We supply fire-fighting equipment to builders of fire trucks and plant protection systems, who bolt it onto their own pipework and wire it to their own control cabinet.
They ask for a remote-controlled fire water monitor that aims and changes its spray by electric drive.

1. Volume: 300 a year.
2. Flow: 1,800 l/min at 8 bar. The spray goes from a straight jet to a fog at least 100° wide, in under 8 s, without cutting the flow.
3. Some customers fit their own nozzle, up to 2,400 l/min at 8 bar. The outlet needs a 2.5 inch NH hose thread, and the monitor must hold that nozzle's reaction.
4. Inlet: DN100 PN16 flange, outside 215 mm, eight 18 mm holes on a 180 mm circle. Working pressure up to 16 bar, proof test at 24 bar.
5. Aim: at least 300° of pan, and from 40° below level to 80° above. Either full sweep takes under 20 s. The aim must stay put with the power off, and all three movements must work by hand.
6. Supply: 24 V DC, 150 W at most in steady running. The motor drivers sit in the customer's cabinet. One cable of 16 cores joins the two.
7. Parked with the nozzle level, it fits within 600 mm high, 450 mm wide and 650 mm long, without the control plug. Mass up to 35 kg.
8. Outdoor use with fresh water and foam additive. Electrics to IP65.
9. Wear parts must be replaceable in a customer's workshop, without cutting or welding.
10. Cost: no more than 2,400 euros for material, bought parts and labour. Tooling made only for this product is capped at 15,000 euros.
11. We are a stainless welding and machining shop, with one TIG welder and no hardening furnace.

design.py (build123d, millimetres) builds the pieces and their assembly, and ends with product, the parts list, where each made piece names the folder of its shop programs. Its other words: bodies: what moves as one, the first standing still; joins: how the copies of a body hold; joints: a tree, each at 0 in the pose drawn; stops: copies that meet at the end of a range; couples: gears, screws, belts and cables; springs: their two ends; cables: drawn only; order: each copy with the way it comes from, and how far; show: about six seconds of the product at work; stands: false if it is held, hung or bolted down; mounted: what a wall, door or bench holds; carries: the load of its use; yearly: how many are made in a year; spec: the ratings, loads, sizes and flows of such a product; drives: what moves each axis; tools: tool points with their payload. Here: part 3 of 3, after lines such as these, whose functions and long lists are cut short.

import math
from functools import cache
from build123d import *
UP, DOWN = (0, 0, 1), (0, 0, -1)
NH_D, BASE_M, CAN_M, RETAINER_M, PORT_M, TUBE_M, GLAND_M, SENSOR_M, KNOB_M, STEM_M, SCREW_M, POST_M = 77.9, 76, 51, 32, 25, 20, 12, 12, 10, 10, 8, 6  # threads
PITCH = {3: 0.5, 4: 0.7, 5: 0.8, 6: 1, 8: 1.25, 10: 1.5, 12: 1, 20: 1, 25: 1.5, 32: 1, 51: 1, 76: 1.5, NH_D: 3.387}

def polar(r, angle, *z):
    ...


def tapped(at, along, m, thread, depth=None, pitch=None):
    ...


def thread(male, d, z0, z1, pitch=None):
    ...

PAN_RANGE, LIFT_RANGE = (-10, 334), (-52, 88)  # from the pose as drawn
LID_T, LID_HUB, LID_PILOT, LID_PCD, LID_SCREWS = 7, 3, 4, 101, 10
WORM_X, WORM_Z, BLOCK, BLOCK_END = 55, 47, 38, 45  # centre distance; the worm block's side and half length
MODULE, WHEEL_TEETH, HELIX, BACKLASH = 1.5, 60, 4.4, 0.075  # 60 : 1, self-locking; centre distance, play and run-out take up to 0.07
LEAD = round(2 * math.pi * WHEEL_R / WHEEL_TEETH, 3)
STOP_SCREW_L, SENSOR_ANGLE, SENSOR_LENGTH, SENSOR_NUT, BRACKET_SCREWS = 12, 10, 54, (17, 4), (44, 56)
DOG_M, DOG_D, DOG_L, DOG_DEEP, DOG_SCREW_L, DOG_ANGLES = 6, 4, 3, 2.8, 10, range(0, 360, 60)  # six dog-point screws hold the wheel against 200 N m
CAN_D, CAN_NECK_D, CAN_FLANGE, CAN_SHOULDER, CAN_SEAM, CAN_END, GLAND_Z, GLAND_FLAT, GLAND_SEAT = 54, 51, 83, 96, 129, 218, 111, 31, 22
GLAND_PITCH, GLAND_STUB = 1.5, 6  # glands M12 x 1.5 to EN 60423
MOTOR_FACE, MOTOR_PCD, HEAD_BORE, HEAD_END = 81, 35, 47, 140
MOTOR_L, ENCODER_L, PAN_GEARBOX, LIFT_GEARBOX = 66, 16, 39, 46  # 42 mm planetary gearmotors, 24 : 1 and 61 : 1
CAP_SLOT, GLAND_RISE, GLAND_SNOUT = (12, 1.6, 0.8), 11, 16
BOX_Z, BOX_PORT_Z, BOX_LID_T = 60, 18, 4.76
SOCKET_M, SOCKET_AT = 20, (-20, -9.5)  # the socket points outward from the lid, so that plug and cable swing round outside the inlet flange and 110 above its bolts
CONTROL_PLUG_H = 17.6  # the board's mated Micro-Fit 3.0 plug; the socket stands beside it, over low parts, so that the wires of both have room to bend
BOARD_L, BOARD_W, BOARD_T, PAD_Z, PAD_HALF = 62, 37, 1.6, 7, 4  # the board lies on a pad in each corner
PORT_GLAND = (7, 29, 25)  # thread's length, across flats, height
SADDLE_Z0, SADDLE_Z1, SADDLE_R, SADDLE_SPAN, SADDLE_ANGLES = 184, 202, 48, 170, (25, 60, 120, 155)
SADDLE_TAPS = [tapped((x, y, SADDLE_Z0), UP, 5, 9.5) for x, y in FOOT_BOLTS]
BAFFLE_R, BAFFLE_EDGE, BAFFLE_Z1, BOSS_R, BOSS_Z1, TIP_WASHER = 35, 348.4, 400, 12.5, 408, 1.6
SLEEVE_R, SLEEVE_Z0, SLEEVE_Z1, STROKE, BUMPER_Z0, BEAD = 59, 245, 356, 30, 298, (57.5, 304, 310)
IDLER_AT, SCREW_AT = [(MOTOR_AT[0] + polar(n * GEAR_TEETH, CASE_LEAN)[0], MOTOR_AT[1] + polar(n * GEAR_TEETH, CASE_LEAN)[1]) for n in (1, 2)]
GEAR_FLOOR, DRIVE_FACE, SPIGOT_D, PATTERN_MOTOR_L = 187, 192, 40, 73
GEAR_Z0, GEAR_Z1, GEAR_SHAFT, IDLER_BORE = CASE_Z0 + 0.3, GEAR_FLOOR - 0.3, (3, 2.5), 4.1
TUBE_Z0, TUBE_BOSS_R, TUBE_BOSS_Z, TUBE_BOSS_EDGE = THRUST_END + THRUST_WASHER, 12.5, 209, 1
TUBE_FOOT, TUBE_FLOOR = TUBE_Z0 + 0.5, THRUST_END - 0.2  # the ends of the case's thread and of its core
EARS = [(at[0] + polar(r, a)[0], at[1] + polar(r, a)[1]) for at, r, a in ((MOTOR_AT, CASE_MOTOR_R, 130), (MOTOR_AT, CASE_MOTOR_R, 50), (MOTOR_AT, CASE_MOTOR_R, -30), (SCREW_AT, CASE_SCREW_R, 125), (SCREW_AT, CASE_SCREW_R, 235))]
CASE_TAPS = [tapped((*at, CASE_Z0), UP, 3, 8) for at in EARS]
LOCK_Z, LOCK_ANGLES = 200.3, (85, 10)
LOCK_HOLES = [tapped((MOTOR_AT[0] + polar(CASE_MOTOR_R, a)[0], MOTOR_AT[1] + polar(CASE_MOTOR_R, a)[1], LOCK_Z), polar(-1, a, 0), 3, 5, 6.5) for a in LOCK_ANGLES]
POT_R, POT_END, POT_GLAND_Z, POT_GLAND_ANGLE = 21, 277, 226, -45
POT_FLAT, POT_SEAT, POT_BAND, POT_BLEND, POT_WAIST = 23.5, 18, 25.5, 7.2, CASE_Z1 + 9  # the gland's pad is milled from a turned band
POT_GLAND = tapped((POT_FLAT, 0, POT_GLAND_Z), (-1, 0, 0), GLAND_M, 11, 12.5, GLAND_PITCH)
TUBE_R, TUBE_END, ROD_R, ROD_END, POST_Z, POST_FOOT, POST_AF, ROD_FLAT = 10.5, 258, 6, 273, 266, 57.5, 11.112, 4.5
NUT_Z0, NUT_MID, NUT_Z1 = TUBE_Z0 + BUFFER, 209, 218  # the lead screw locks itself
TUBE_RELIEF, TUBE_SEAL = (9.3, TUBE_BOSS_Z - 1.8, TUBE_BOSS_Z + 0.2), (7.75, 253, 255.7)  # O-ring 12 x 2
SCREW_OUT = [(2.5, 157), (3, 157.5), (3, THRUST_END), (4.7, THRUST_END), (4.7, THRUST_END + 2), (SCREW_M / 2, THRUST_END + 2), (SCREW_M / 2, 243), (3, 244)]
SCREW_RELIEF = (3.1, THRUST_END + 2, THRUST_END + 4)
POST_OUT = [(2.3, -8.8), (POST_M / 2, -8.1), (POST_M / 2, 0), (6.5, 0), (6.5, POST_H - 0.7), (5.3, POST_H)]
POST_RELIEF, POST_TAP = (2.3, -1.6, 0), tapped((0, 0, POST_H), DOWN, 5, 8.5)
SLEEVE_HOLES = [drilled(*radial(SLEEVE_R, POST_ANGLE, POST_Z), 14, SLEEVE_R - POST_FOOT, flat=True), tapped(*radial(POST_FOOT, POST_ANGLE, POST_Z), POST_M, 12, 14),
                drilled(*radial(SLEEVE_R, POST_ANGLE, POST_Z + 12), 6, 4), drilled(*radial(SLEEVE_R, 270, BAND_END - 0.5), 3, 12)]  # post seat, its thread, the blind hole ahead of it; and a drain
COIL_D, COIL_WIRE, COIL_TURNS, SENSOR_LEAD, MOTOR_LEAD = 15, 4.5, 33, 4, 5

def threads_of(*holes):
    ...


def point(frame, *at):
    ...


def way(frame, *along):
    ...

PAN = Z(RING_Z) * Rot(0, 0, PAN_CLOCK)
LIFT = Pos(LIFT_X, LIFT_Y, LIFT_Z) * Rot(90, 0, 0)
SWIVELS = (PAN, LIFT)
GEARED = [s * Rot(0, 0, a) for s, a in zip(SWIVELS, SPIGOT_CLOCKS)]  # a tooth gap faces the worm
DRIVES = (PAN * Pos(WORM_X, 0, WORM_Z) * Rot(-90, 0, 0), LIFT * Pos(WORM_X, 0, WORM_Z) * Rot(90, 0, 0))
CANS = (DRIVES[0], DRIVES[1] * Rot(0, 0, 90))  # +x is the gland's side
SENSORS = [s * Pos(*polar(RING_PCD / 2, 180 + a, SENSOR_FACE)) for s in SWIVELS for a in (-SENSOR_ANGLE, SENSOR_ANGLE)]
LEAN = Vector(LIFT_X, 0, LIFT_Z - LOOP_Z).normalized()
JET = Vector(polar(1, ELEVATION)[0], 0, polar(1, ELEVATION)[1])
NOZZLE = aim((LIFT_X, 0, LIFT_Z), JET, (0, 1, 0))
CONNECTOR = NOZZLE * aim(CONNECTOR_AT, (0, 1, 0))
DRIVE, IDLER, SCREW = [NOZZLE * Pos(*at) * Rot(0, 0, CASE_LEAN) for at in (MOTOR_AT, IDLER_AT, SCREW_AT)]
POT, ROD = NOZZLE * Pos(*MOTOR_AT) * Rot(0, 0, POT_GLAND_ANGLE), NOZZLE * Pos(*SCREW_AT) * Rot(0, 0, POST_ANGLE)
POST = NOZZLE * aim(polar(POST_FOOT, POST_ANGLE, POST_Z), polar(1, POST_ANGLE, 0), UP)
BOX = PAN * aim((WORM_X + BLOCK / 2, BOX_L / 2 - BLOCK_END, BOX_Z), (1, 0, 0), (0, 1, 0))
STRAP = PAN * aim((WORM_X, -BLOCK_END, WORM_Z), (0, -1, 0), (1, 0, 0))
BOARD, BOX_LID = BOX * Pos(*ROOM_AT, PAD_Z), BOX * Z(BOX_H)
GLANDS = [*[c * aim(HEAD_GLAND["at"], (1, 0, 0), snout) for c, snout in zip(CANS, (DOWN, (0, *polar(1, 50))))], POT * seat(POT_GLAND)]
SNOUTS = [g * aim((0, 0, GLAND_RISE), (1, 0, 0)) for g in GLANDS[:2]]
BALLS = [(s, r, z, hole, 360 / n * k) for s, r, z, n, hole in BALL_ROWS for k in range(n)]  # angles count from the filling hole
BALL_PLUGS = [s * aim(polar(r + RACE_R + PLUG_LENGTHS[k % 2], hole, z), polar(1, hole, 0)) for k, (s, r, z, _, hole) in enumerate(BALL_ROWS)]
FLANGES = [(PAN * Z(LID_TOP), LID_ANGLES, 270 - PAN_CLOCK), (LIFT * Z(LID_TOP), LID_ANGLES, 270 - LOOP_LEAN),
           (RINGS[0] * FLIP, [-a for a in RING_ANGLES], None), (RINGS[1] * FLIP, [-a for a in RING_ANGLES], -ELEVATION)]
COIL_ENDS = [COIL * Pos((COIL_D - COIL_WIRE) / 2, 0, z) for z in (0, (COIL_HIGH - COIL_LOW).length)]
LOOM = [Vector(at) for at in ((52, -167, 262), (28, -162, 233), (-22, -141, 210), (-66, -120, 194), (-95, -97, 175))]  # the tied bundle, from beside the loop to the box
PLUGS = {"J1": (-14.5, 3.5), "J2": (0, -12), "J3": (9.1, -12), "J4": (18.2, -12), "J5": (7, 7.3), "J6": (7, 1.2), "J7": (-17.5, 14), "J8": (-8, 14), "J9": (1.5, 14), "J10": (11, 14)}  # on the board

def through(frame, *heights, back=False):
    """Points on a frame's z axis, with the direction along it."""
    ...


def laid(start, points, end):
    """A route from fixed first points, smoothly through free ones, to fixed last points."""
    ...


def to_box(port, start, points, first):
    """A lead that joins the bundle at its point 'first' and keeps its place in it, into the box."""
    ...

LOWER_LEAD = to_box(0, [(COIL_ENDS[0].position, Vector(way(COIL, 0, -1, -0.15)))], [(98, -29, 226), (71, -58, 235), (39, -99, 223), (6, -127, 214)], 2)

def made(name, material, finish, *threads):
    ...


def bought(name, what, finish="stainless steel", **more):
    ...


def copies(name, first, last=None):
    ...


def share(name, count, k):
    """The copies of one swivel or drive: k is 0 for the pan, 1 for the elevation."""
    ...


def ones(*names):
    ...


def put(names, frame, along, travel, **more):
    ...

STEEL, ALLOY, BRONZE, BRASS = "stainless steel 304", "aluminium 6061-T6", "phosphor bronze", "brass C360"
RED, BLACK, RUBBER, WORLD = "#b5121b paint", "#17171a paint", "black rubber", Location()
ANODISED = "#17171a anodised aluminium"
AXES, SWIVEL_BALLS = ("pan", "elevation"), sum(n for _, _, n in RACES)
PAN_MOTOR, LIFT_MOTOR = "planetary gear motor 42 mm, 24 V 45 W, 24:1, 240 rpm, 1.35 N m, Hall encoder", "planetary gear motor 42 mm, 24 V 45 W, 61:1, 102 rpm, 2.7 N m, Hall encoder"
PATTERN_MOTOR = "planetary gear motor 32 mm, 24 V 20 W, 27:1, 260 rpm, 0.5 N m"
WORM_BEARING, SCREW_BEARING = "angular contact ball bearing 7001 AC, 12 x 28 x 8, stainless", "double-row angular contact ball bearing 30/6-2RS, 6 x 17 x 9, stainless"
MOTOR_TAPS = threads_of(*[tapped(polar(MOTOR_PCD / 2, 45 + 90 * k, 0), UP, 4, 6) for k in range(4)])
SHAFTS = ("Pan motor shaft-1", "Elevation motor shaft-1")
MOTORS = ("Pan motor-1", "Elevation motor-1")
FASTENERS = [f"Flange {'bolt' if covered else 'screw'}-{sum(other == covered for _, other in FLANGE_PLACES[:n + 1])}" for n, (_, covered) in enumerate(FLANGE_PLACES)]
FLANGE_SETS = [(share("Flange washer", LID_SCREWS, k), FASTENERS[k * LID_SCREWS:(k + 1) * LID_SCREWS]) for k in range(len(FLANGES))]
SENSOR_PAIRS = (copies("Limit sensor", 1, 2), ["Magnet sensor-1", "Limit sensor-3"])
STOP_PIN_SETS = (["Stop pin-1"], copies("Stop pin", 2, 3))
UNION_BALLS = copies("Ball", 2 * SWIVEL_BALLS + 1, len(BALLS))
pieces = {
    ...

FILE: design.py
    **made("Baffle", ALLOY, ANODISED), **made("Pattern sleeve", ALLOY, ANODISED, *threads_of(*SLEEVE_HOLES)), **made("Bumper", "rubber EPDM", RUBBER),
    **made("Actuator saddle", ALLOY, ANODISED, *threads_of(*SADDLE_TAPS)), **made("Actuator cover", ALLOY, ANODISED), **made("Actuator can", ALLOY, ANODISED, *threads_of(POT_GLAND)),
    **made("Actuator case", ALLOY, ANODISED, *threads_of(*CASE_TAPS, *LOCK_HOLES, tapped((*SCREW_AT, TUBE_BOSS_Z), DOWN, TUBE_M, TUBE_BOSS_Z - TUBE_FOOT))),
    **made("Screw tube", ALLOY, ANODISED, thread(True, TUBE_M, TUBE_Z0 + 1, TUBE_RELIEF[1])), **made("Push rod", ALLOY, ANODISED, thread(True, 2 * ROD_R, NUT_MID + 2, NUT_Z1)),
    **made("Drive nut", BRONZE, "bronze", thread(False, SCREW_M, NUT_Z0, NUT_MID), thread(False, 2 * ROD_R, NUT_MID + 2, NUT_Z1)),
    **made("Lead screw", STEEL, "stainless steel", thread(True, SCREW_M, SCREW_RELIEF[2], SCREW_OUT[-1][1])),
    **made("Drive gear", BRASS, "brass"), **made("Screw gear", BRASS, "brass"), **made("Idler gear", "acetal (POM)", "white plastic"), **made("Override stub", BRASS, "brass"),
    **made("Drive post", BRASS, "brass", thread(True, POST_M, POST_OUT[0][1], POST_RELIEF[1]), *threads_of(POST_TAP)),
    **bought("Elbow", "butt-weld elbow 90 degrees, short radius, 76 x 3", RED, material=STEEL, grams=550),
    **bought("Ball", "BALL 6", material="stainless steel 420"), **bought("Short ball plug", "ISO4026 M8x8"), **bought("Long ball plug", "ISO4026 M8x16"),
    **{name: {"bought": f"slotted spring pin ISO 8752 {size}, stainless", "finish": "stainless steel", "material": "stainless spring steel 301", "grams": grams} for name, size, grams in (
        ("Gear pin", "2.5 x 10", 0.25), ("Stub pin", "2.5 x 12", 0.3))},
    **bought("Stop pin", "hardened dowel pin 6 m6 x 16, stainless C1, ISO 8734", material="stainless steel 420", grams=3.5), **bought("Limit magnet", "MAGNET 6x3", "nickel"),
    **bought("Wheel screw", "set screw with long dog point ISO 4028 M6 x 10, stainless", material=STEEL, grams=1.4, threads=[thread(True, DOG_M, DOG_L - DOG_SCREW_L, 0)]),
    **{f"{name} {ring}": {"bought": what, "finish": "stainless steel", "material": "stainless steel 420", "grams": weight} for name, what, grams in (
        ("Worm bearing", WORM_BEARING, (7, 14)), ("Screw bearing", SCREW_BEARING, (3, 7))) for ring, weight in zip(("inner", "outer"), grams)},
    **{name: {"bought": f"shim ring {size}, DIN 988", "finish": "stainless steel", "material": STEEL, "grams": grams} for name, size, grams in (
        ("Flow shim", "8 x 14 x 1", 0.8), ("Bearing shim", "20 x 28 x 0.5", 1.2), ("Thrust washer", "12 x 18 x 1", 1.1))},
    **bought("Shaft seal", "rotary shaft seal 6 x 15 x 4, type AS with dust lip, NBR", RUBBER, material="rubber NBR", grams=1.3),
    **bought("Box gasket", "O-ring 68 x 1.5, NBR, laid round the box's room", RUBBER, material="rubber NBR", grams=0.5),
    **{name: {"bought": f"ORING {size}", "finish": RUBBER, "material": "rubber NBR"} for name, size in (
        ("Dust seal", "89x2.5"), ("Pressure seal", "69x3.5"), ("Flange seal", "75x2.5"), ("Worm seal", "12x2"), ("Adapter seal", "49x1.5"), ("Can seal", "49x1.5"),
        ("Barrel seal", "76x2"), ("Sleeve seal", "74x3.5"), ("Actuator seal", "37x1.5"), ("Rod seal", "12x2"), ("Nut buffer", "12x2"))},

    **{name: {"bought": size, "finish": "stainless steel"} for name, size in (
        ("Flange washer", "ISO7089 M5"), ("Flange screw", "ISO4762 M5x14"), ("Flange bolt", "ISO4017 M5x14"), ("Stop screw", "ISO4017 M6x12"), ("Stop nut", "ISO4032 M6"), ("Bracket screw", "ISO4762 M4x8"), ("Knob nut", "ISO4035 M10"),
        ("Adapter screw", "ISO4762 M4x30"), ("Motor screw", "ISO4762 M4x10"), ("Can screw", "ISO4762 M4x12"), ("Strap screw", "ISO4762 M4x10"), ("Board screw", "ISO4762 M3x5"),
        ("Lid screw", "ISO4762 M3x12"), ("Baffle screw", "ISO4762 M8x80"), ("Saddle screw", "ISO10642 M4x12"), ("Foot screw", "ISO4762 M5x14"), ("Pattern motor screw", "ISO10642 M3x10"),
        ("Can lock screw", "ISO4026 M3x5"), ("Idler pin", "ISO2338 4x14"), ("Post screw", "ISO4762 M5x16"), ("Coupler screw", "ISO4026 M4x6"), ("Baffle washer", "ISO7089 M8"), ("Cover screw", "ISO4762 M3x10"))},  # screws A2-70
    **bought("Grease nipple", "brass cone-head lubricator M6", "brass", material=BRASS, grams=3, threads=[thread(True, 6, -5.5, 0)]),
    **bought("Override knob", "star knob 48, five lobes, M10 threaded bush", "black plastic", material="PA6-GF30", grams=42, threads=[thread(False, KNOB_M, 0, 20)]),
    **bought("Limit sensor", "inductive proximity sensor M12 x 1, 10-30 V 10 mA, NPN, 4 mm, IP67", "nickel", material=BRASS, grams=30, threads=[thread(True, SENSOR_M, 0, SENSOR_LENGTH - 5)]),
    **bought("Magnet sensor", "magnetic proximity sensor M12 x 1, 10-30 V 10 mA, NPN, 5 mT, IP67", "nickel", material=BRASS, grams=30, threads=[thread(True, SENSOR_M, 0, SENSOR_LENGTH - 5)]),
    **bought("Sensor nut", "thin panel nut M12x1, hexagon 17, 4 thick, brass", "nickel", material=BRASS, grams=4.6, threads=[thread(False, SENSOR_M, 0, SENSOR_NUT[1])]),
    **bought("Pan motor", PAN_MOTOR, "zinc steel", material="steel", grams=590, threads=MOTOR_TAPS), **bought("Pan motor shaft", PAN_MOTOR, "steel", material="steel C45", grams=12),
    **bought("Elevation motor", LIFT_MOTOR, "zinc steel", material="steel", grams=640, threads=MOTOR_TAPS), **bought("Elevation motor shaft", LIFT_MOTOR, "steel", material="steel C45", grams=12),
    **bought("Pattern motor", PATTERN_MOTOR, "zinc steel", material="steel", grams=220, threads=threads_of(*[tapped((0, y, 0), UP, 3, 6) for y in (-13, 13)])),
    **bought("Pattern motor shaft", PATTERN_MOTOR, "steel", material="steel C45", grams=5),
    **bought("Motor gland", "swivelling elbow cable gland M12 x 1.5, cable 3.5 to 7 mm, nylon, IP68", "black plastic", material="PA6", grams=4, threads=[thread(True, GLAND_M, -GLAND_STUB, 0, GLAND_PITCH)]),
    **bought("Actuator gland", "low cable gland M12 x 1.5 with claw clamp, cable 3 to 6.5 mm, nylon, IP68", "black plastic", material="PA6", grams=3, threads=[thread(True, GLAND_M, -GLAND_STUB, 0, GLAND_PITCH)]),
    **bought("Cord connector", "inline cable connector with claw clamps, plug and socket, 2 pins, keyed, 60 V 4 A, IP67", "black plastic", material="PA6", grams=9),
    **bought("Actuator lead", "cable 2 x 0.5 mm2, PUR", RUBBER, material="TPU", grams=2),
    **bought("Box gland", "low cable gland M25 x 1.5 with claw clamp, insert for 7 cables of 4 to 5 mm, nylon, IP68", "black plastic", material="PA6", grams=18, threads=[thread(True, PORT_M, -PORT_GLAND[0], 0)]),
    **bought("Control socket", "circular connector M20, 16 pins, panel, keyed, 60 V 5 A, IP67", "nickel", material="zinc", grams=24, threads=[thread(True, SOCKET_M, -7, 0)]),
    **{name: {"bought": "coiled cable 2 x 0.5 mm2, PUR, 150 closed, 600 open, with straight ends", "finish": RUBBER, "material": "TPU", "grams": grams} for name, grams in (("Coiled cord", 30), ("Lower cord end", 9), ("Upper cord end", 2))},
    **bought("Cable tie", "cable tie 3.6 x 100, nylon", "white plastic", material="PA6", grams=0.3, flexible=True),
    **bought("Coupling gasket", "hose gasket 2.5 inch NH, 65 x 81 x 4.8, EPDM", RUBBER, material="rubber EPDM", grams=10), **bought("Guide ring", "piston guide ring 93 x 96 x 6, PTFE, split", "dark grey plastic", material="PTFE", grams=6, flexible=True),
}


def rotor(k):
    washers, screws = FLANGE_SETS[k + 2]
    return [*[f"{name}-{k + 1}" for name in ("Spigot", "Stop ring", "Stop screw", "Stop nut", "Dust seal", "Pressure seal", "Worm wheel")], f"Flange seal-{k + 3}",
            *share("Wheel screw", len(DOG_ANGLES), k), *STOP_PIN_SETS[k], *washers, *screws]


def worm_body(k):
    return [*[f"{name}-{k + 1}" for name in ("Worm", "Knob nut", "Override knob", "Coupler disc", "Coupler", "Coupler screw")], *share("Worm bearing inner", 2, k), SHAFTS[k]]


bodies = {
    "base": [*ones("Base flange", "Inlet neck"), *rotor(0)],
    "turret": [*ones("Loop tube", "Junction box", "Box strap", "Junction board", "Box gasket", "Box lid", "Box gland", "Control socket", "Coiled cord", "Lower cord end", "Magnet sensor"), *MOTORS, *FASTENERS[:2 * LID_SCREWS], *[copy for name, n in (
        ("Swivel housing", 2), ("Ball", 2 * SWIVEL_BALLS), ("Short ball plug", 2), ("Long ball plug", 2), ("Grease nipple", 2), ("Flange seal", 2), ("Loop flange", 2), ("Flange washer", 2 * LID_SCREWS),
        ("Elbow", 3), ("Sensor bracket", 2), ("Bracket screw", 4), ("Limit sensor", 3), ("Sensor nut", 4), ("Worm bearing outer", 4), ("Bearing shim", 4), ("Bearing retainer", 4), ("Worm seal", 4), ("Motor adapter", 2), ("Adapter screw", 8),
        ("Adapter seal", 2), ("Can head", 2), ("Motor screw", 8), ("Can screw", 8), ("Can seal", 2), ("Motor can", 2), ("Motor gland", 2), ("Strap screw", 4), ("Board screw", 4), ("Lid screw", 4), ("Cable tie", 2)) for copy in copies(name, 1, n)]],
    "pan worm": worm_body(0), "elevation worm": worm_body(1),
    "nozzle": [*rotor(1), *UNION_BALLS, "Short ball plug-3", "Elbow-4", "Actuator gland-1", *copies("Saddle screw", 1, 4), *copies("Foot screw", 1, 2), *copies("Cover screw", 1, len(EARS)),
               *copies("Pattern motor screw", 1, 2), *copies("Can lock screw", 1, 2), *copies("Nut buffer", 1, 2),
               *ones("Outlet", "Hose coupling", "Coupling gasket", "Nozzle base", "Barrel seal", "Barrel", "Stem support", "Stem", "Flow shim", "Baffle", "Baffle washer", "Baffle screw", "Guide ring", "Sleeve seal", "Actuator saddle",
                     "Actuator case", "Actuator cover", "Pattern motor", "Actuator can", "Actuator seal", "Idler pin", "Screw bearing outer", "Thrust washer", "Shaft seal", "Screw tube", "Rod seal",
                     "Upper cord end", "Cord connector", "Actuator lead", "Limit magnet")],
    "sleeve": ones("Pattern sleeve", "Bumper", "Drive post", "Post screw", "Push rod", "Drive nut"),
    "lead screw": ones("Lead screw", "Override stub", "Stub pin", "Screw gear", "Gear pin", "Screw bearing inner"),
    "idler": ones("Idler gear"), "pattern rotor": ones("Pattern motor shaft", "Drive gear"),
}

# All welds are TIG, purged with argon; their beads are not drawn
joins = [*[[a, b, "weld"] for a, b in (("Base flange-1", "Inlet neck-1"), ("Inlet neck-1", "Stop ring-1"), ("Loop flange-1", "Elbow-1"), ("Elbow-1", "Loop tube-1"), ("Loop tube-1", "Elbow-2"),
                                       ("Elbow-2", "Elbow-3"), ("Elbow-3", "Loop flange-2"), ("Stop ring-2", "Elbow-4"), ("Elbow-4", "Outlet-1"))],
         *[[pin, f"Spigot-{k + 1}", "press"] for k in (0, 1) for pin in STOP_PIN_SETS[k]], ["Limit magnet-1", "Stop ring-2", "glue"],
         # Every screw and thread but the hose coupling and the motor cans gets medium thread locker; where it keeps a setting or guards a drive it is listed as glue
         *[[f"{size} ball plug-{k}", f"Swivel housing-{k}", "glue"] for k in (1, 2) for size in ("Short", "Long")], ["Short ball plug-3", "Hose coupling-1", "glue"],
         *[[screw, f"Worm wheel-{k + 1}", "glue"] for k in (0, 1) for screw in share("Wheel screw", len(DOG_ANGLES), k)],
         *[[retainer, f"Swivel housing-{k + 1}", "glue"] for k in (0, 1) for retainer in share("Bearing retainer", 2, k)],
         ["Drive nut-1", "Push rod-1", "glue"], ["Screw tube-1", "Actuator case-1", "glue"],
         ["Bumper-1", "Pattern sleeve-1", "snap"], ["Idler pin-1", "Actuator case-1", "press"], ["Shaft seal-1", "Actuator cover-1", "press"],
         *[[pin, held, "press"] for pin, hub in (("Stub pin-1", "Override stub-1"), ("Gear pin-1", "Screw gear-1")) for held in ("Lead screw-1", hub)],
         ["Lower cord end-1", "Box gland-1", "clamp"], ["Upper cord end-1", "Cord connector-1", "clamp"], ["Actuator lead-1", "Cord connector-1", "clamp"], ["Actuator lead-1", "Actuator gland-1", "clamp"]]


def ball_steps(first, count):
    """Through the filling hole and round the race, the farthest first."""
    steps = []
    for number in sorted(range(first, first + count), key=lambda number: abs(BALLS[number][4] - 180)):
        s, r, z, hole, a = BALLS[number]
        roll = {"turn": {"at": point(s, 0, 0, z), "axis": way(s, *UP), "angle": -a if a < 180 else 360 - a}} if a else {}
        steps.append(put(f"Ball-{number + 1}", s, polar(1, hole, 0), 25, **roll))
    return steps


def flange_steps(k):
    """Washers and screws come in from the side: under the bend, or beside the neck."""
    (face, angles, bend), steps = FLANGES[k], []
    for washer, screw, a in zip(*FLANGE_SETS[k], angles):
        aside = [way(face, *polar(12, a, 0)), way(face, *polar(110, a if bend is None else bend + math.copysign(90, polar(1, a - bend)[1]), 0))]
        steps += [{"put": [copy], "path": [way(face, 0, 0, lift), *aside]} for copy, lift in ((washer, 8), (screw, 14.5))]
    return steps


def swivel_steps(k):
    """From the spigot, on its welded ring, to the seal under the loop's flange."""
    s, d, n, one = SWIVELS[k], DRIVES[k], k + 1, lambda name: f"{name}-{k + 1}"
    steps = [{"group": f"spigot {n}", "steps": [{"put": [one("Spigot")]}, put(STOP_PIN_SETS[k], s, DOWN, 20), put(f"Flange seal-{k + 3}", s, DOWN, 8), {"put": [one("Dust seal"), one("Pressure seal")], "in_place": "opened"}]},
             put(f"@spigot {n}", s, UP, 10), *flange_steps(k + 2), put(one("Stop screw"), s, DOWN, 12.5), put(one("Stop nut"), s, UP, 10), put(one("Worm wheel"), s, UP, 60),
             *[put(screw, GEARED[k], polar(1, a, 0), 12) for screw, a in zip(share("Wheel screw", len(DOG_ANGLES), k), DOG_ANGLES)], put(one("Swivel housing"), s, UP, 90),
             *ball_steps(k * SWIVEL_BALLS, SWIVEL_BALLS), *[put(one(f"{size} ball plug"), plug, UP, 20) for size, plug in zip(("Short", "Long"), BALL_PLUGS[2 * k:])],
             put(one("Worm"), d, UP, 100, lead=LEAD, at=point(d, 0, 0, 0))]
    for end, along in ((2 * k + 1, UP), (2 * k + 2, DOWN)):
        steps += [put([f"Worm bearing inner-{end}", f"Worm bearing outer-{end}"], d, along, 55), put(f"Bearing shim-{end}", d, along, 45),
                  {"group": f"retainer {end}", "steps": [{"put": [f"Bearing retainer-{end}"]}, {"put": [f"Worm seal-{end}"], "in_place": "opened"}]}, put(f"@retainer {end}", d, along, 45)]
    return [*steps, put(one("Grease nipple"), s, UP, 10), put(one("Motor adapter"), d, UP, 28), put(share("Adapter screw", 4, k), d, UP, 45), put(one("Coupler disc"), d, UP, 35), put(one("Adapter seal"), d, UP, 5),
            {"group": f"motor {n}", "steps": [{"put": [one("Can head")]}, put([MOTORS[k], SHAFTS[k]], d, UP, 85), put(share("Motor screw", 4, k), d, DOWN, 25), put(one("Coupler"), d, DOWN, 15),
                                              put(one("Coupler screw"), d, (1, 0, 0), 10), put(one("Motor gland"), GLANDS[k], UP, 10), {"put": [one("Can seal")], "in_place": "opened"}]},
            put(f"@motor {n}", d, UP, 35), put(share("Can screw", 4, k), d, UP, 20), put(one("Motor can"), d, UP, 90),
            {"group": f"sensors {n}", "steps": [{"put": [one("Sensor bracket")]}, put(SENSOR_PAIRS[k], s, UP, 60), put(share("Sensor nut", 2, k), s, DOWN, 25)]},
            put(f"@sensors {n}", s, (-1, 0, 0), 30), put(share("Bracket screw", 2, k), s, (-1, 0, 0), 25), put(one("Flange seal"), s, UP, 10)]


order = [
    {"put": ["Base flange-1"]}, put("Inlet neck-1", WORLD, UP, 10), put("Stop ring-1", WORLD, UP, 10), *swivel_steps(0),
    {"group": "loop", "steps": [{"put": ["Loop flange-1"]}, put("Elbow-1", WORLD, UP, 10), put("Loop tube-1", WORLD, (0, -1, 0), 10), put("Elbow-2", WORLD, (0, -1, 0), 10), put("Elbow-3", WORLD, LEAN, 10), put("Loop flange-2", LIFT, DOWN, 10)]},
    put("@loop", WORLD, UP, 10), *flange_steps(0),
    {"group": "elevation swivel", "steps": [{"put": ["Stop ring-2"]}, put("Elbow-4", LIFT, DOWN, 10), put("Outlet-1", NOZZLE, UP, 10), put("Limit magnet-1", LIFT, DOWN, 8), *swivel_steps(1)]},
    put("@elevation swivel", LIFT, DOWN, 8), *flange_steps(1),
    {"group": "junction box", "steps": [{"put": ["Junction box-1"]}, put("Box gland-1", BOX, (1, 0, 0), 12), put("Junction board-1", BOX, UP, 30),
                                        put(copies("Board screw", 1, 4), BOX, UP, 35), put("Box strap-1", STRAP, UP, 5), put(copies("Strap screw", 3, 4), STRAP, UP, 15)]},
    put("@junction box", BOX, UP, 20), put(copies("Strap screw", 1, 2), STRAP, UP, 35),
    *[put(f"{name}-{k + 1}", d, DOWN, 25) for k, d in enumerate(DRIVES) for name in ("Knob nut", "Override knob")],
    {"group": "actuator", "steps": [
        {"put": ["Actuator case-1"]}, put("Idler pin-1", NOZZLE, DOWN, 20), put(ones("Pattern motor", "Pattern motor shaft"), NOZZLE, UP, 30), put(copies("Pattern motor screw", 1, 2), NOZZLE, DOWN, 25),
        {"group": "actuator can", "steps": [{"put": ["Actuator can-1"]}, {"put": ["Actuator seal-1"], "in_place": "opened"}, put("Actuator gland-1", GLANDS[2], UP, 10)]}, put("@actuator can", NOZZLE, UP, 80),
        *[put(copy, NOZZLE, polar(1, a, 0), 10) for copy, a in zip(copies("Can lock screw", 1, 2), LOCK_ANGLES)],
        put(ones("Screw bearing inner", "Screw bearing outer"), NOZZLE, UP, 25), put("Thrust washer-1", NOZZLE, UP, 15), put("Lead screw-1", NOZZLE, UP, 55), put("Nut buffer-1", NOZZLE, UP, 50),
        {"group": "rod", "steps": [{"put": ["Drive nut-1"]}, put("Push rod-1", NOZZLE, UP, 15)]}, put("@rod", NOZZLE, UP, 45),
        {"group": "tube", "steps": [{"put": ["Screw tube-1"]}, {"put": ["Rod seal-1"], "in_place": "opened"}, put("Nut buffer-2", NOZZLE, DOWN, 55)]}, put("@tube", NOZZLE, UP, 80),
        put(ones("Drive gear", "Screw gear"), NOZZLE, DOWN, 35), put("Gear pin-1", SCREW, (0, 1, 0), 15), put("Idler gear-1", NOZZLE, DOWN, 15),
        {"group": "cover", "steps": [{"put": ["Actuator cover-1"]}, put("Shaft seal-1", NOZZLE, DOWN, 8)]}, put("@cover", NOZZLE, DOWN, 25), put(copies("Cover screw", 1, len(EARS)), NOZZLE, DOWN, 15),
        put("Override stub-1", NOZZLE, DOWN, 15), put("Stub pin-1", SCREW, (0, 1, 0), 15)]},
    {"group": "fog nozzle", "steps": [
        {"put": ["Barrel-1"]}, {"group": "stem", "steps": [{"put": ["Stem support-1"]}, put("Stem-1", NOZZLE, UP, 20)]}, put("@stem", NOZZLE, DOWN, 140), put("Barrel seal-1", NOZZLE, DOWN, 5), put("Nozzle base-1", NOZZLE, DOWN, 15),
        put("Hose coupling-1", NOZZLE, DOWN, 15), *ball_steps(2 * SWIVEL_BALLS, len(UNION_BALLS)), put("Short ball plug-3", BALL_PLUGS[-1], UP, 12),
        {"put": ones("Coupling gasket", "Guide ring", "Sleeve seal"), "in_place": "opened"},
        {"group": "sleeve", "steps": [{"put": ["Pattern sleeve-1"]}, put("Bumper-1", NOZZLE, UP, 62), put("Drive post-1", POST, UP, 12)]}, put("@sleeve", NOZZLE, UP, 105),
        put("Flow shim-1", NOZZLE, UP, 40), put("Baffle-1", NOZZLE, UP, 50), put("Baffle washer-1", NOZZLE, UP, 5), put("Baffle screw-1", NOZZLE, UP, 85), put("Actuator saddle-1", NOZZLE, (0, 1, 0), 15),
        *[put(copy, NOZZLE, polar(1, a, 0), 15) for copy, a in zip(copies("Saddle screw", 1, 4), SADDLE_ANGLES)],
        put("@actuator", NOZZLE, (0, 1, 0), 30), put("Post screw-1", POST, UP, 20), put(copies("Foot screw", 1, 2), NOZZLE, DOWN, 20)]},
    put("@fog nozzle", NOZZLE, UP, 30),
    # The coiled cord is one bought cable, laid by hand; the actuator's lead goes through its gland before the can is fitted
    {"put": ones("Lower cord end", "Actuator lead"), "in_place": "threaded"}, put("Cord connector-1", CONNECTOR, DOWN, 15), {"put": ["Upper cord end-1"], "in_place": "threaded"},
    {"put": ["Coiled cord-1"], "in_place": "wound"}, {"put": copies("Cable tie", 1, 2), "in_place": "tied"},
    put("Box gasket-1", BOX, UP, 5), {"group": "lid", "steps": [{"put": ["Box lid-1"]}, put("Control socket-1", BOX, UP, 12)]}, put("@lid", BOX, UP, 8), put(copies("Lid screw", 1, 4), BOX, UP, 15),
]


def cable(d, finish, route, body="turret"):
    return {"d": d, "finish": finish, "through": [[body, list(at), list(along)] for at, along in route]}


def in_frame(frame, *route):
    return [(Vector(point(frame, *at)), Vector(way(frame, *along))) for at, along in route]


def motor_cores(k, y, d, finish, rear):
    """From the gland along the gap in the flux ring, to the terminals or the encoder."""
    end = MOTOR_FACE + (PAN_GEARBOX, LIFT_GEARBOX)[k] + MOTOR_L
    return cable(d, finish, in_frame(CANS[k], ((GLAND_FLAT + GLAND_RISE, y / 2, GLAND_Z), (-1, 0, 0)), ((GLAND_FLAT - GLAND_STUB + 3, y / 2, GLAND_Z), (-1, 0, 0)), ((22.3, y, GLAND_Z + 6), UP), ((22.3, y, end - 1 + rear), UP), ((16, 2 * y, end + 4 + rear), (-1, 0, 0))))


def to_plug(start, along, plug, finish):
    x, y = PLUGS[plug]
    top = Vector(point(BOARD, x, y, 18))
    return cable(1.6, finish, laid([(start, along)], [(start + top) / 2 + Vector(way(BOARD, 0, 0, 2))], in_frame(BOARD, ((x, y, 12), DOWN), ((x, y, BOARD_T), DOWN))))


def socket_wire(side, finish):
    """A loop under the lid, long enough to lift the lid and pull the plug."""
    (x, y), r, top, bend = PLUGS["J1"], 8 + side, BOARD_T + CONTROL_PLUG_H, 5.5
    return cable(1.6, finish, [*in_frame(BOX_LID, ((SOCKET_AT[0], SOCKET_AT[1] - side, BOX_LID_T - 7), DOWN)),
                               *in_frame(BOARD, ((x + 1.5, -7 - side, 16), (3, 1, 0)), ((8, y - r, 21), (4, 0, 1)), ((8 + r, y, 23), (0, 6, 1)), ((8, y + r, top + bend), (-1, 0, 0)),
                                         ((x + bend, y + side, top + bend), (-1, 0, 0)), ((x, y + side, top), DOWN), ((x, y + side, BOARD_T), DOWN))])


GREY, SHEATH, MOTOR_REAR = "grey plastic", "black rubber", DRIVE_FACE + PATTERN_MOTOR_L
LEADS = {  # port in the box gland: size, colour, plugs, route
    1: (SENSOR_LEAD, GREY, ["J9"], to_box(1, through(SENSORS[2], SENSOR_LENGTH), [(-49, -154, 398), (-46, -161, 364), (-22, -167, 336), (14, -171, 330), (47, -173, 322), (65, -174, 295)], 0)),
    2: (SENSOR_LEAD, GREY, ["J10"], to_box(2, through(SENSORS[3], SENSOR_LENGTH), [(-45, -151, 375), (-36, -158, 346), (-15, -163, 329), (14, -166, 324), (43, -168, 316), (60, -169, 292)], 0)),
    3: (SENSOR_LEAD, GREY, ["J7"], to_box(3, through(SENSORS[0], SENSOR_LENGTH), [(66, -17, 196), (60, -38, 222), (42, -76, 220), (16, -110, 208)], 2)),
    4: (SENSOR_LEAD, GREY, ["J8"], to_box(4, through(SENSORS[1], SENSOR_LENGTH), [(68, 5, 200), (62, -28, 228), (46, -76, 233), (20, -112, 226)], 2)),
    5: (MOTOR_LEAD, SHEATH, ["J3", "J6"], to_box(5, through(SNOUTS[1], 2, GLAND_SNOUT), [], 0)),
    6: (MOTOR_LEAD, SHEATH, ["J2", "J5"], to_box(6, through(SNOUTS[0], 2, GLAND_SNOUT), [], len(LOOM))),
}

# Supply: 24 V DC, 10 A, from the control cabinet (left out), whose fuse, stop button and three reversing drivers lie ahead of the 16-pin socket.
# The drivers limit pan and elevation to 4.6 A. The pattern's driver gives 2.1 A to start, and after that switches off at 1.3 A, when the nut presses on a buffer.
# The control cable hangs from the socket in a free loop, which takes up the pan; the hard stops keep it from being wound up.
# Socket to board J1: pins 1-6 the three motors (0.75 mm2), 7 and 8 +24 V and 0 V for the sensors, 9-12 the limit signals, 13-16 the encoder channels.
# Pan motor 2.5 A: J2, its encoder J5. Elevation motor 2.5 A: J3, its encoder J6. One black cable each, 2 x 0.75 + 4 x 0.14 mm2.
# Pattern motor 1.1 A: J4, through the coiled cord and its connector. Limit sensors 10 mA: J7 and J8 (pan), J9 and J10 (elevation), grey leads.
# Rails on the board: +24 V behind a 0.2 A resettable fuse; +5 V, 40 mA, for the encoders. The worms lock themselves: there are no brakes.
cables = [
    *[cable(d, finish, route) for d, finish, _, route in LEADS.values()],
    *[to_plug(*route[-1], plug, "blue plastic") for _, _, plugs, route in LEADS.values() for plug in plugs], to_plug(*LOWER_LEAD[-1], "J4", "red plastic"),
    *[socket_wire(side, finish) for side, finish in ((-1.7, "red plastic"), (0, "black plastic"), (1.7, "blue plastic"))],
    *[motor_cores(k, y, d, finish, rear) for k in (0, 1) for y, d, finish, rear in ((-2, 1.4, "red plastic", 0), (2, 1.4, "black plastic", 0), (0, 1, "blue plastic", 8))],
    *[cable(1.2, finish, in_frame(POT, ((POT_FLAT - GLAND_STUB, y / 2, POT_GLAND_Z), (-1, 0, 0)), ((14.6, y, POT_GLAND_Z + 3), UP), ((14.6, y, MOTOR_REAR - 1), UP), ((8, 3 * y, MOTOR_REAR + 4), (-1, 0, 0)), ((4, 3 * y, MOTOR_REAR + 2), (-1, 0, -1))), "nozzle")
      for y, finish in ((-1.2, "red plastic"), (1.2, "black plastic"))],
]

product = {
    "name": "Remote-controlled fire water monitor",
    "yearly": 300,
    "pieces": pieces, "bodies": bodies, "joins": joins, "order": order, "cables": cables,
    "joints": [
        {"name": "pan", "type": "hinge", "on": "base", "moves": "turret", "at": point(PAN, 0, 0, WORM_Z), "axis": UP, "range": PAN_RANGE},
        {"name": "elevation", "type": "hinge", "on": "turret", "moves": "nozzle", "at": point(LIFT, 0, 0, WORM_Z), "axis": way(LIFT, *UP), "range": LIFT_RANGE},
        {"name": "pattern", "type": "slide", "on": "nozzle", "moves": "sleeve", "at": point(NOZZLE, 0, 0, BUMPER_Z0), "axis": JET, "range": [0, STROKE]},
        *[{"name": f"{axis} worm", "type": "hinge", "on": "turret", "moves": f"{axis} worm", "at": point(d, 0, 0, 0), "axis": way(d, *UP)} for axis, d in zip(AXES, DRIVES)],
        *[{"name": name, "type": "hinge", "on": "nozzle", "moves": name, "at": point(frame, 0, 0, GEAR_Z1), "axis": JET} for name, frame in (("lead screw", SCREW), ("idler", IDLER), ("pattern rotor", DRIVE))]],
    "stops": [*[{"joint": "pan", "at": end, "between": ["Stop pin-1", "Swivel housing-1"]} for end in PAN_RANGE],
              *[{"joint": "elevation", "at": end, "between": [pin, "Swivel housing-2"]} for end, pin in zip(LIFT_RANGE, STOP_PIN_SETS[1][::-1])],
              *[{"joint": "pattern", "at": end, "between": ["Drive nut-1", buffer]} for end, buffer in zip((0, STROKE), copies("Nut buffer", 1, 2))]],
    "couples": [
        *[{"follows": f"{axis} worm", "drive": axis, "ratio": WHEEL_TEETH, "between": [f"Worm-{k + 1}", f"Worm wheel-{k + 1}"]} for k, axis in enumerate(AXES)],
        {"follows": "lead screw", "drive": "pattern", "ratio": -360 / PITCH[SCREW_M], "between": ["Lead screw-1", "Drive nut-1"]},
        {"follows": "idler", "drive": "lead screw", "ratio": -1, "between": ["Idler gear-1", "Screw gear-1"]},
        {"follows": "pattern rotor", "drive": "idler", "ratio": -1, "between": ["Drive gear-1", "Idler gear-1"]}],
    # Worms: gearmotor torque x 60 x 0.29 for the pan and 0.27 for the elevation, bearings and seals included; peak at the drivers' 4.6 A limit. Pattern: 0.5 N m through a lead of 1.25 at 0.11 overall; peak at 2.1 A
    "drives": [{"joint": "pan", "by": [MOTORS[0], SHAFTS[0]], "rated": 23, "peak": 43, "speed": 24}, {"joint": "elevation", "by": [MOTORS[1], SHAFTS[1]], "rated": 43, "peak": 82, "speed": 10},
               {"joint": "pattern", "by": ones("Pattern motor", "Pattern motor shaft"), "rated": 270, "peak": 510, "speed": 5.4}],
    "springs": [{"copy": "Coiled cord-1", "from": ["turret", COIL_ENDS[0].position], "to": ["nozzle", COIL_ENDS[1].position]}],
    "tools": [{"on": "Baffle-1", "at": point(NOZZLE, 0, 0, BOSS_Z1), "payload_kg": 0.5}],  # 1 kg of water stands in outlet and nozzle; half of it at the tip has the same moment
    "carries": [{"on": ["Barrel-1"], "newtons": 1600, "way": -JET}],  # jet reaction at 2400 l/min and 8 bar
    "stands": False, "mounted": ["Base flange-1"],
    "show": [{"move": {"elevation": 35, "pattern": STROKE}, "seconds": 1.5}, {"move": {"pan": 70, "elevation": 55}, "seconds": 1.5}, {"move": {"pan": 10, "elevation": -20}, "seconds": 1.8},
             {"move": {"pan": 0, "elevation": 0, "pattern": 0}, "seconds": 1.2}],
    "spec": {"grams": 30000,
             "volts": 24, "watts": 150, "ip": 65, "mates": [["Base flange-1", "PCD 180"]],
             "loads": [{"in": copy, "bar": 24} for copy in ones("Inlet neck", "Spigot", "Loop tube", "Outlet", "Barrel")],  # proof pressure
             "flows": [{"of": "water", "bar": 8, "in": [0, 0, 5], "out": point(NOZZLE, 0, BAFFLE_R + 2, BAFFLE_EDGE - 1), "bore": 3}]},  # the bore is the ring gap at the baffle
}
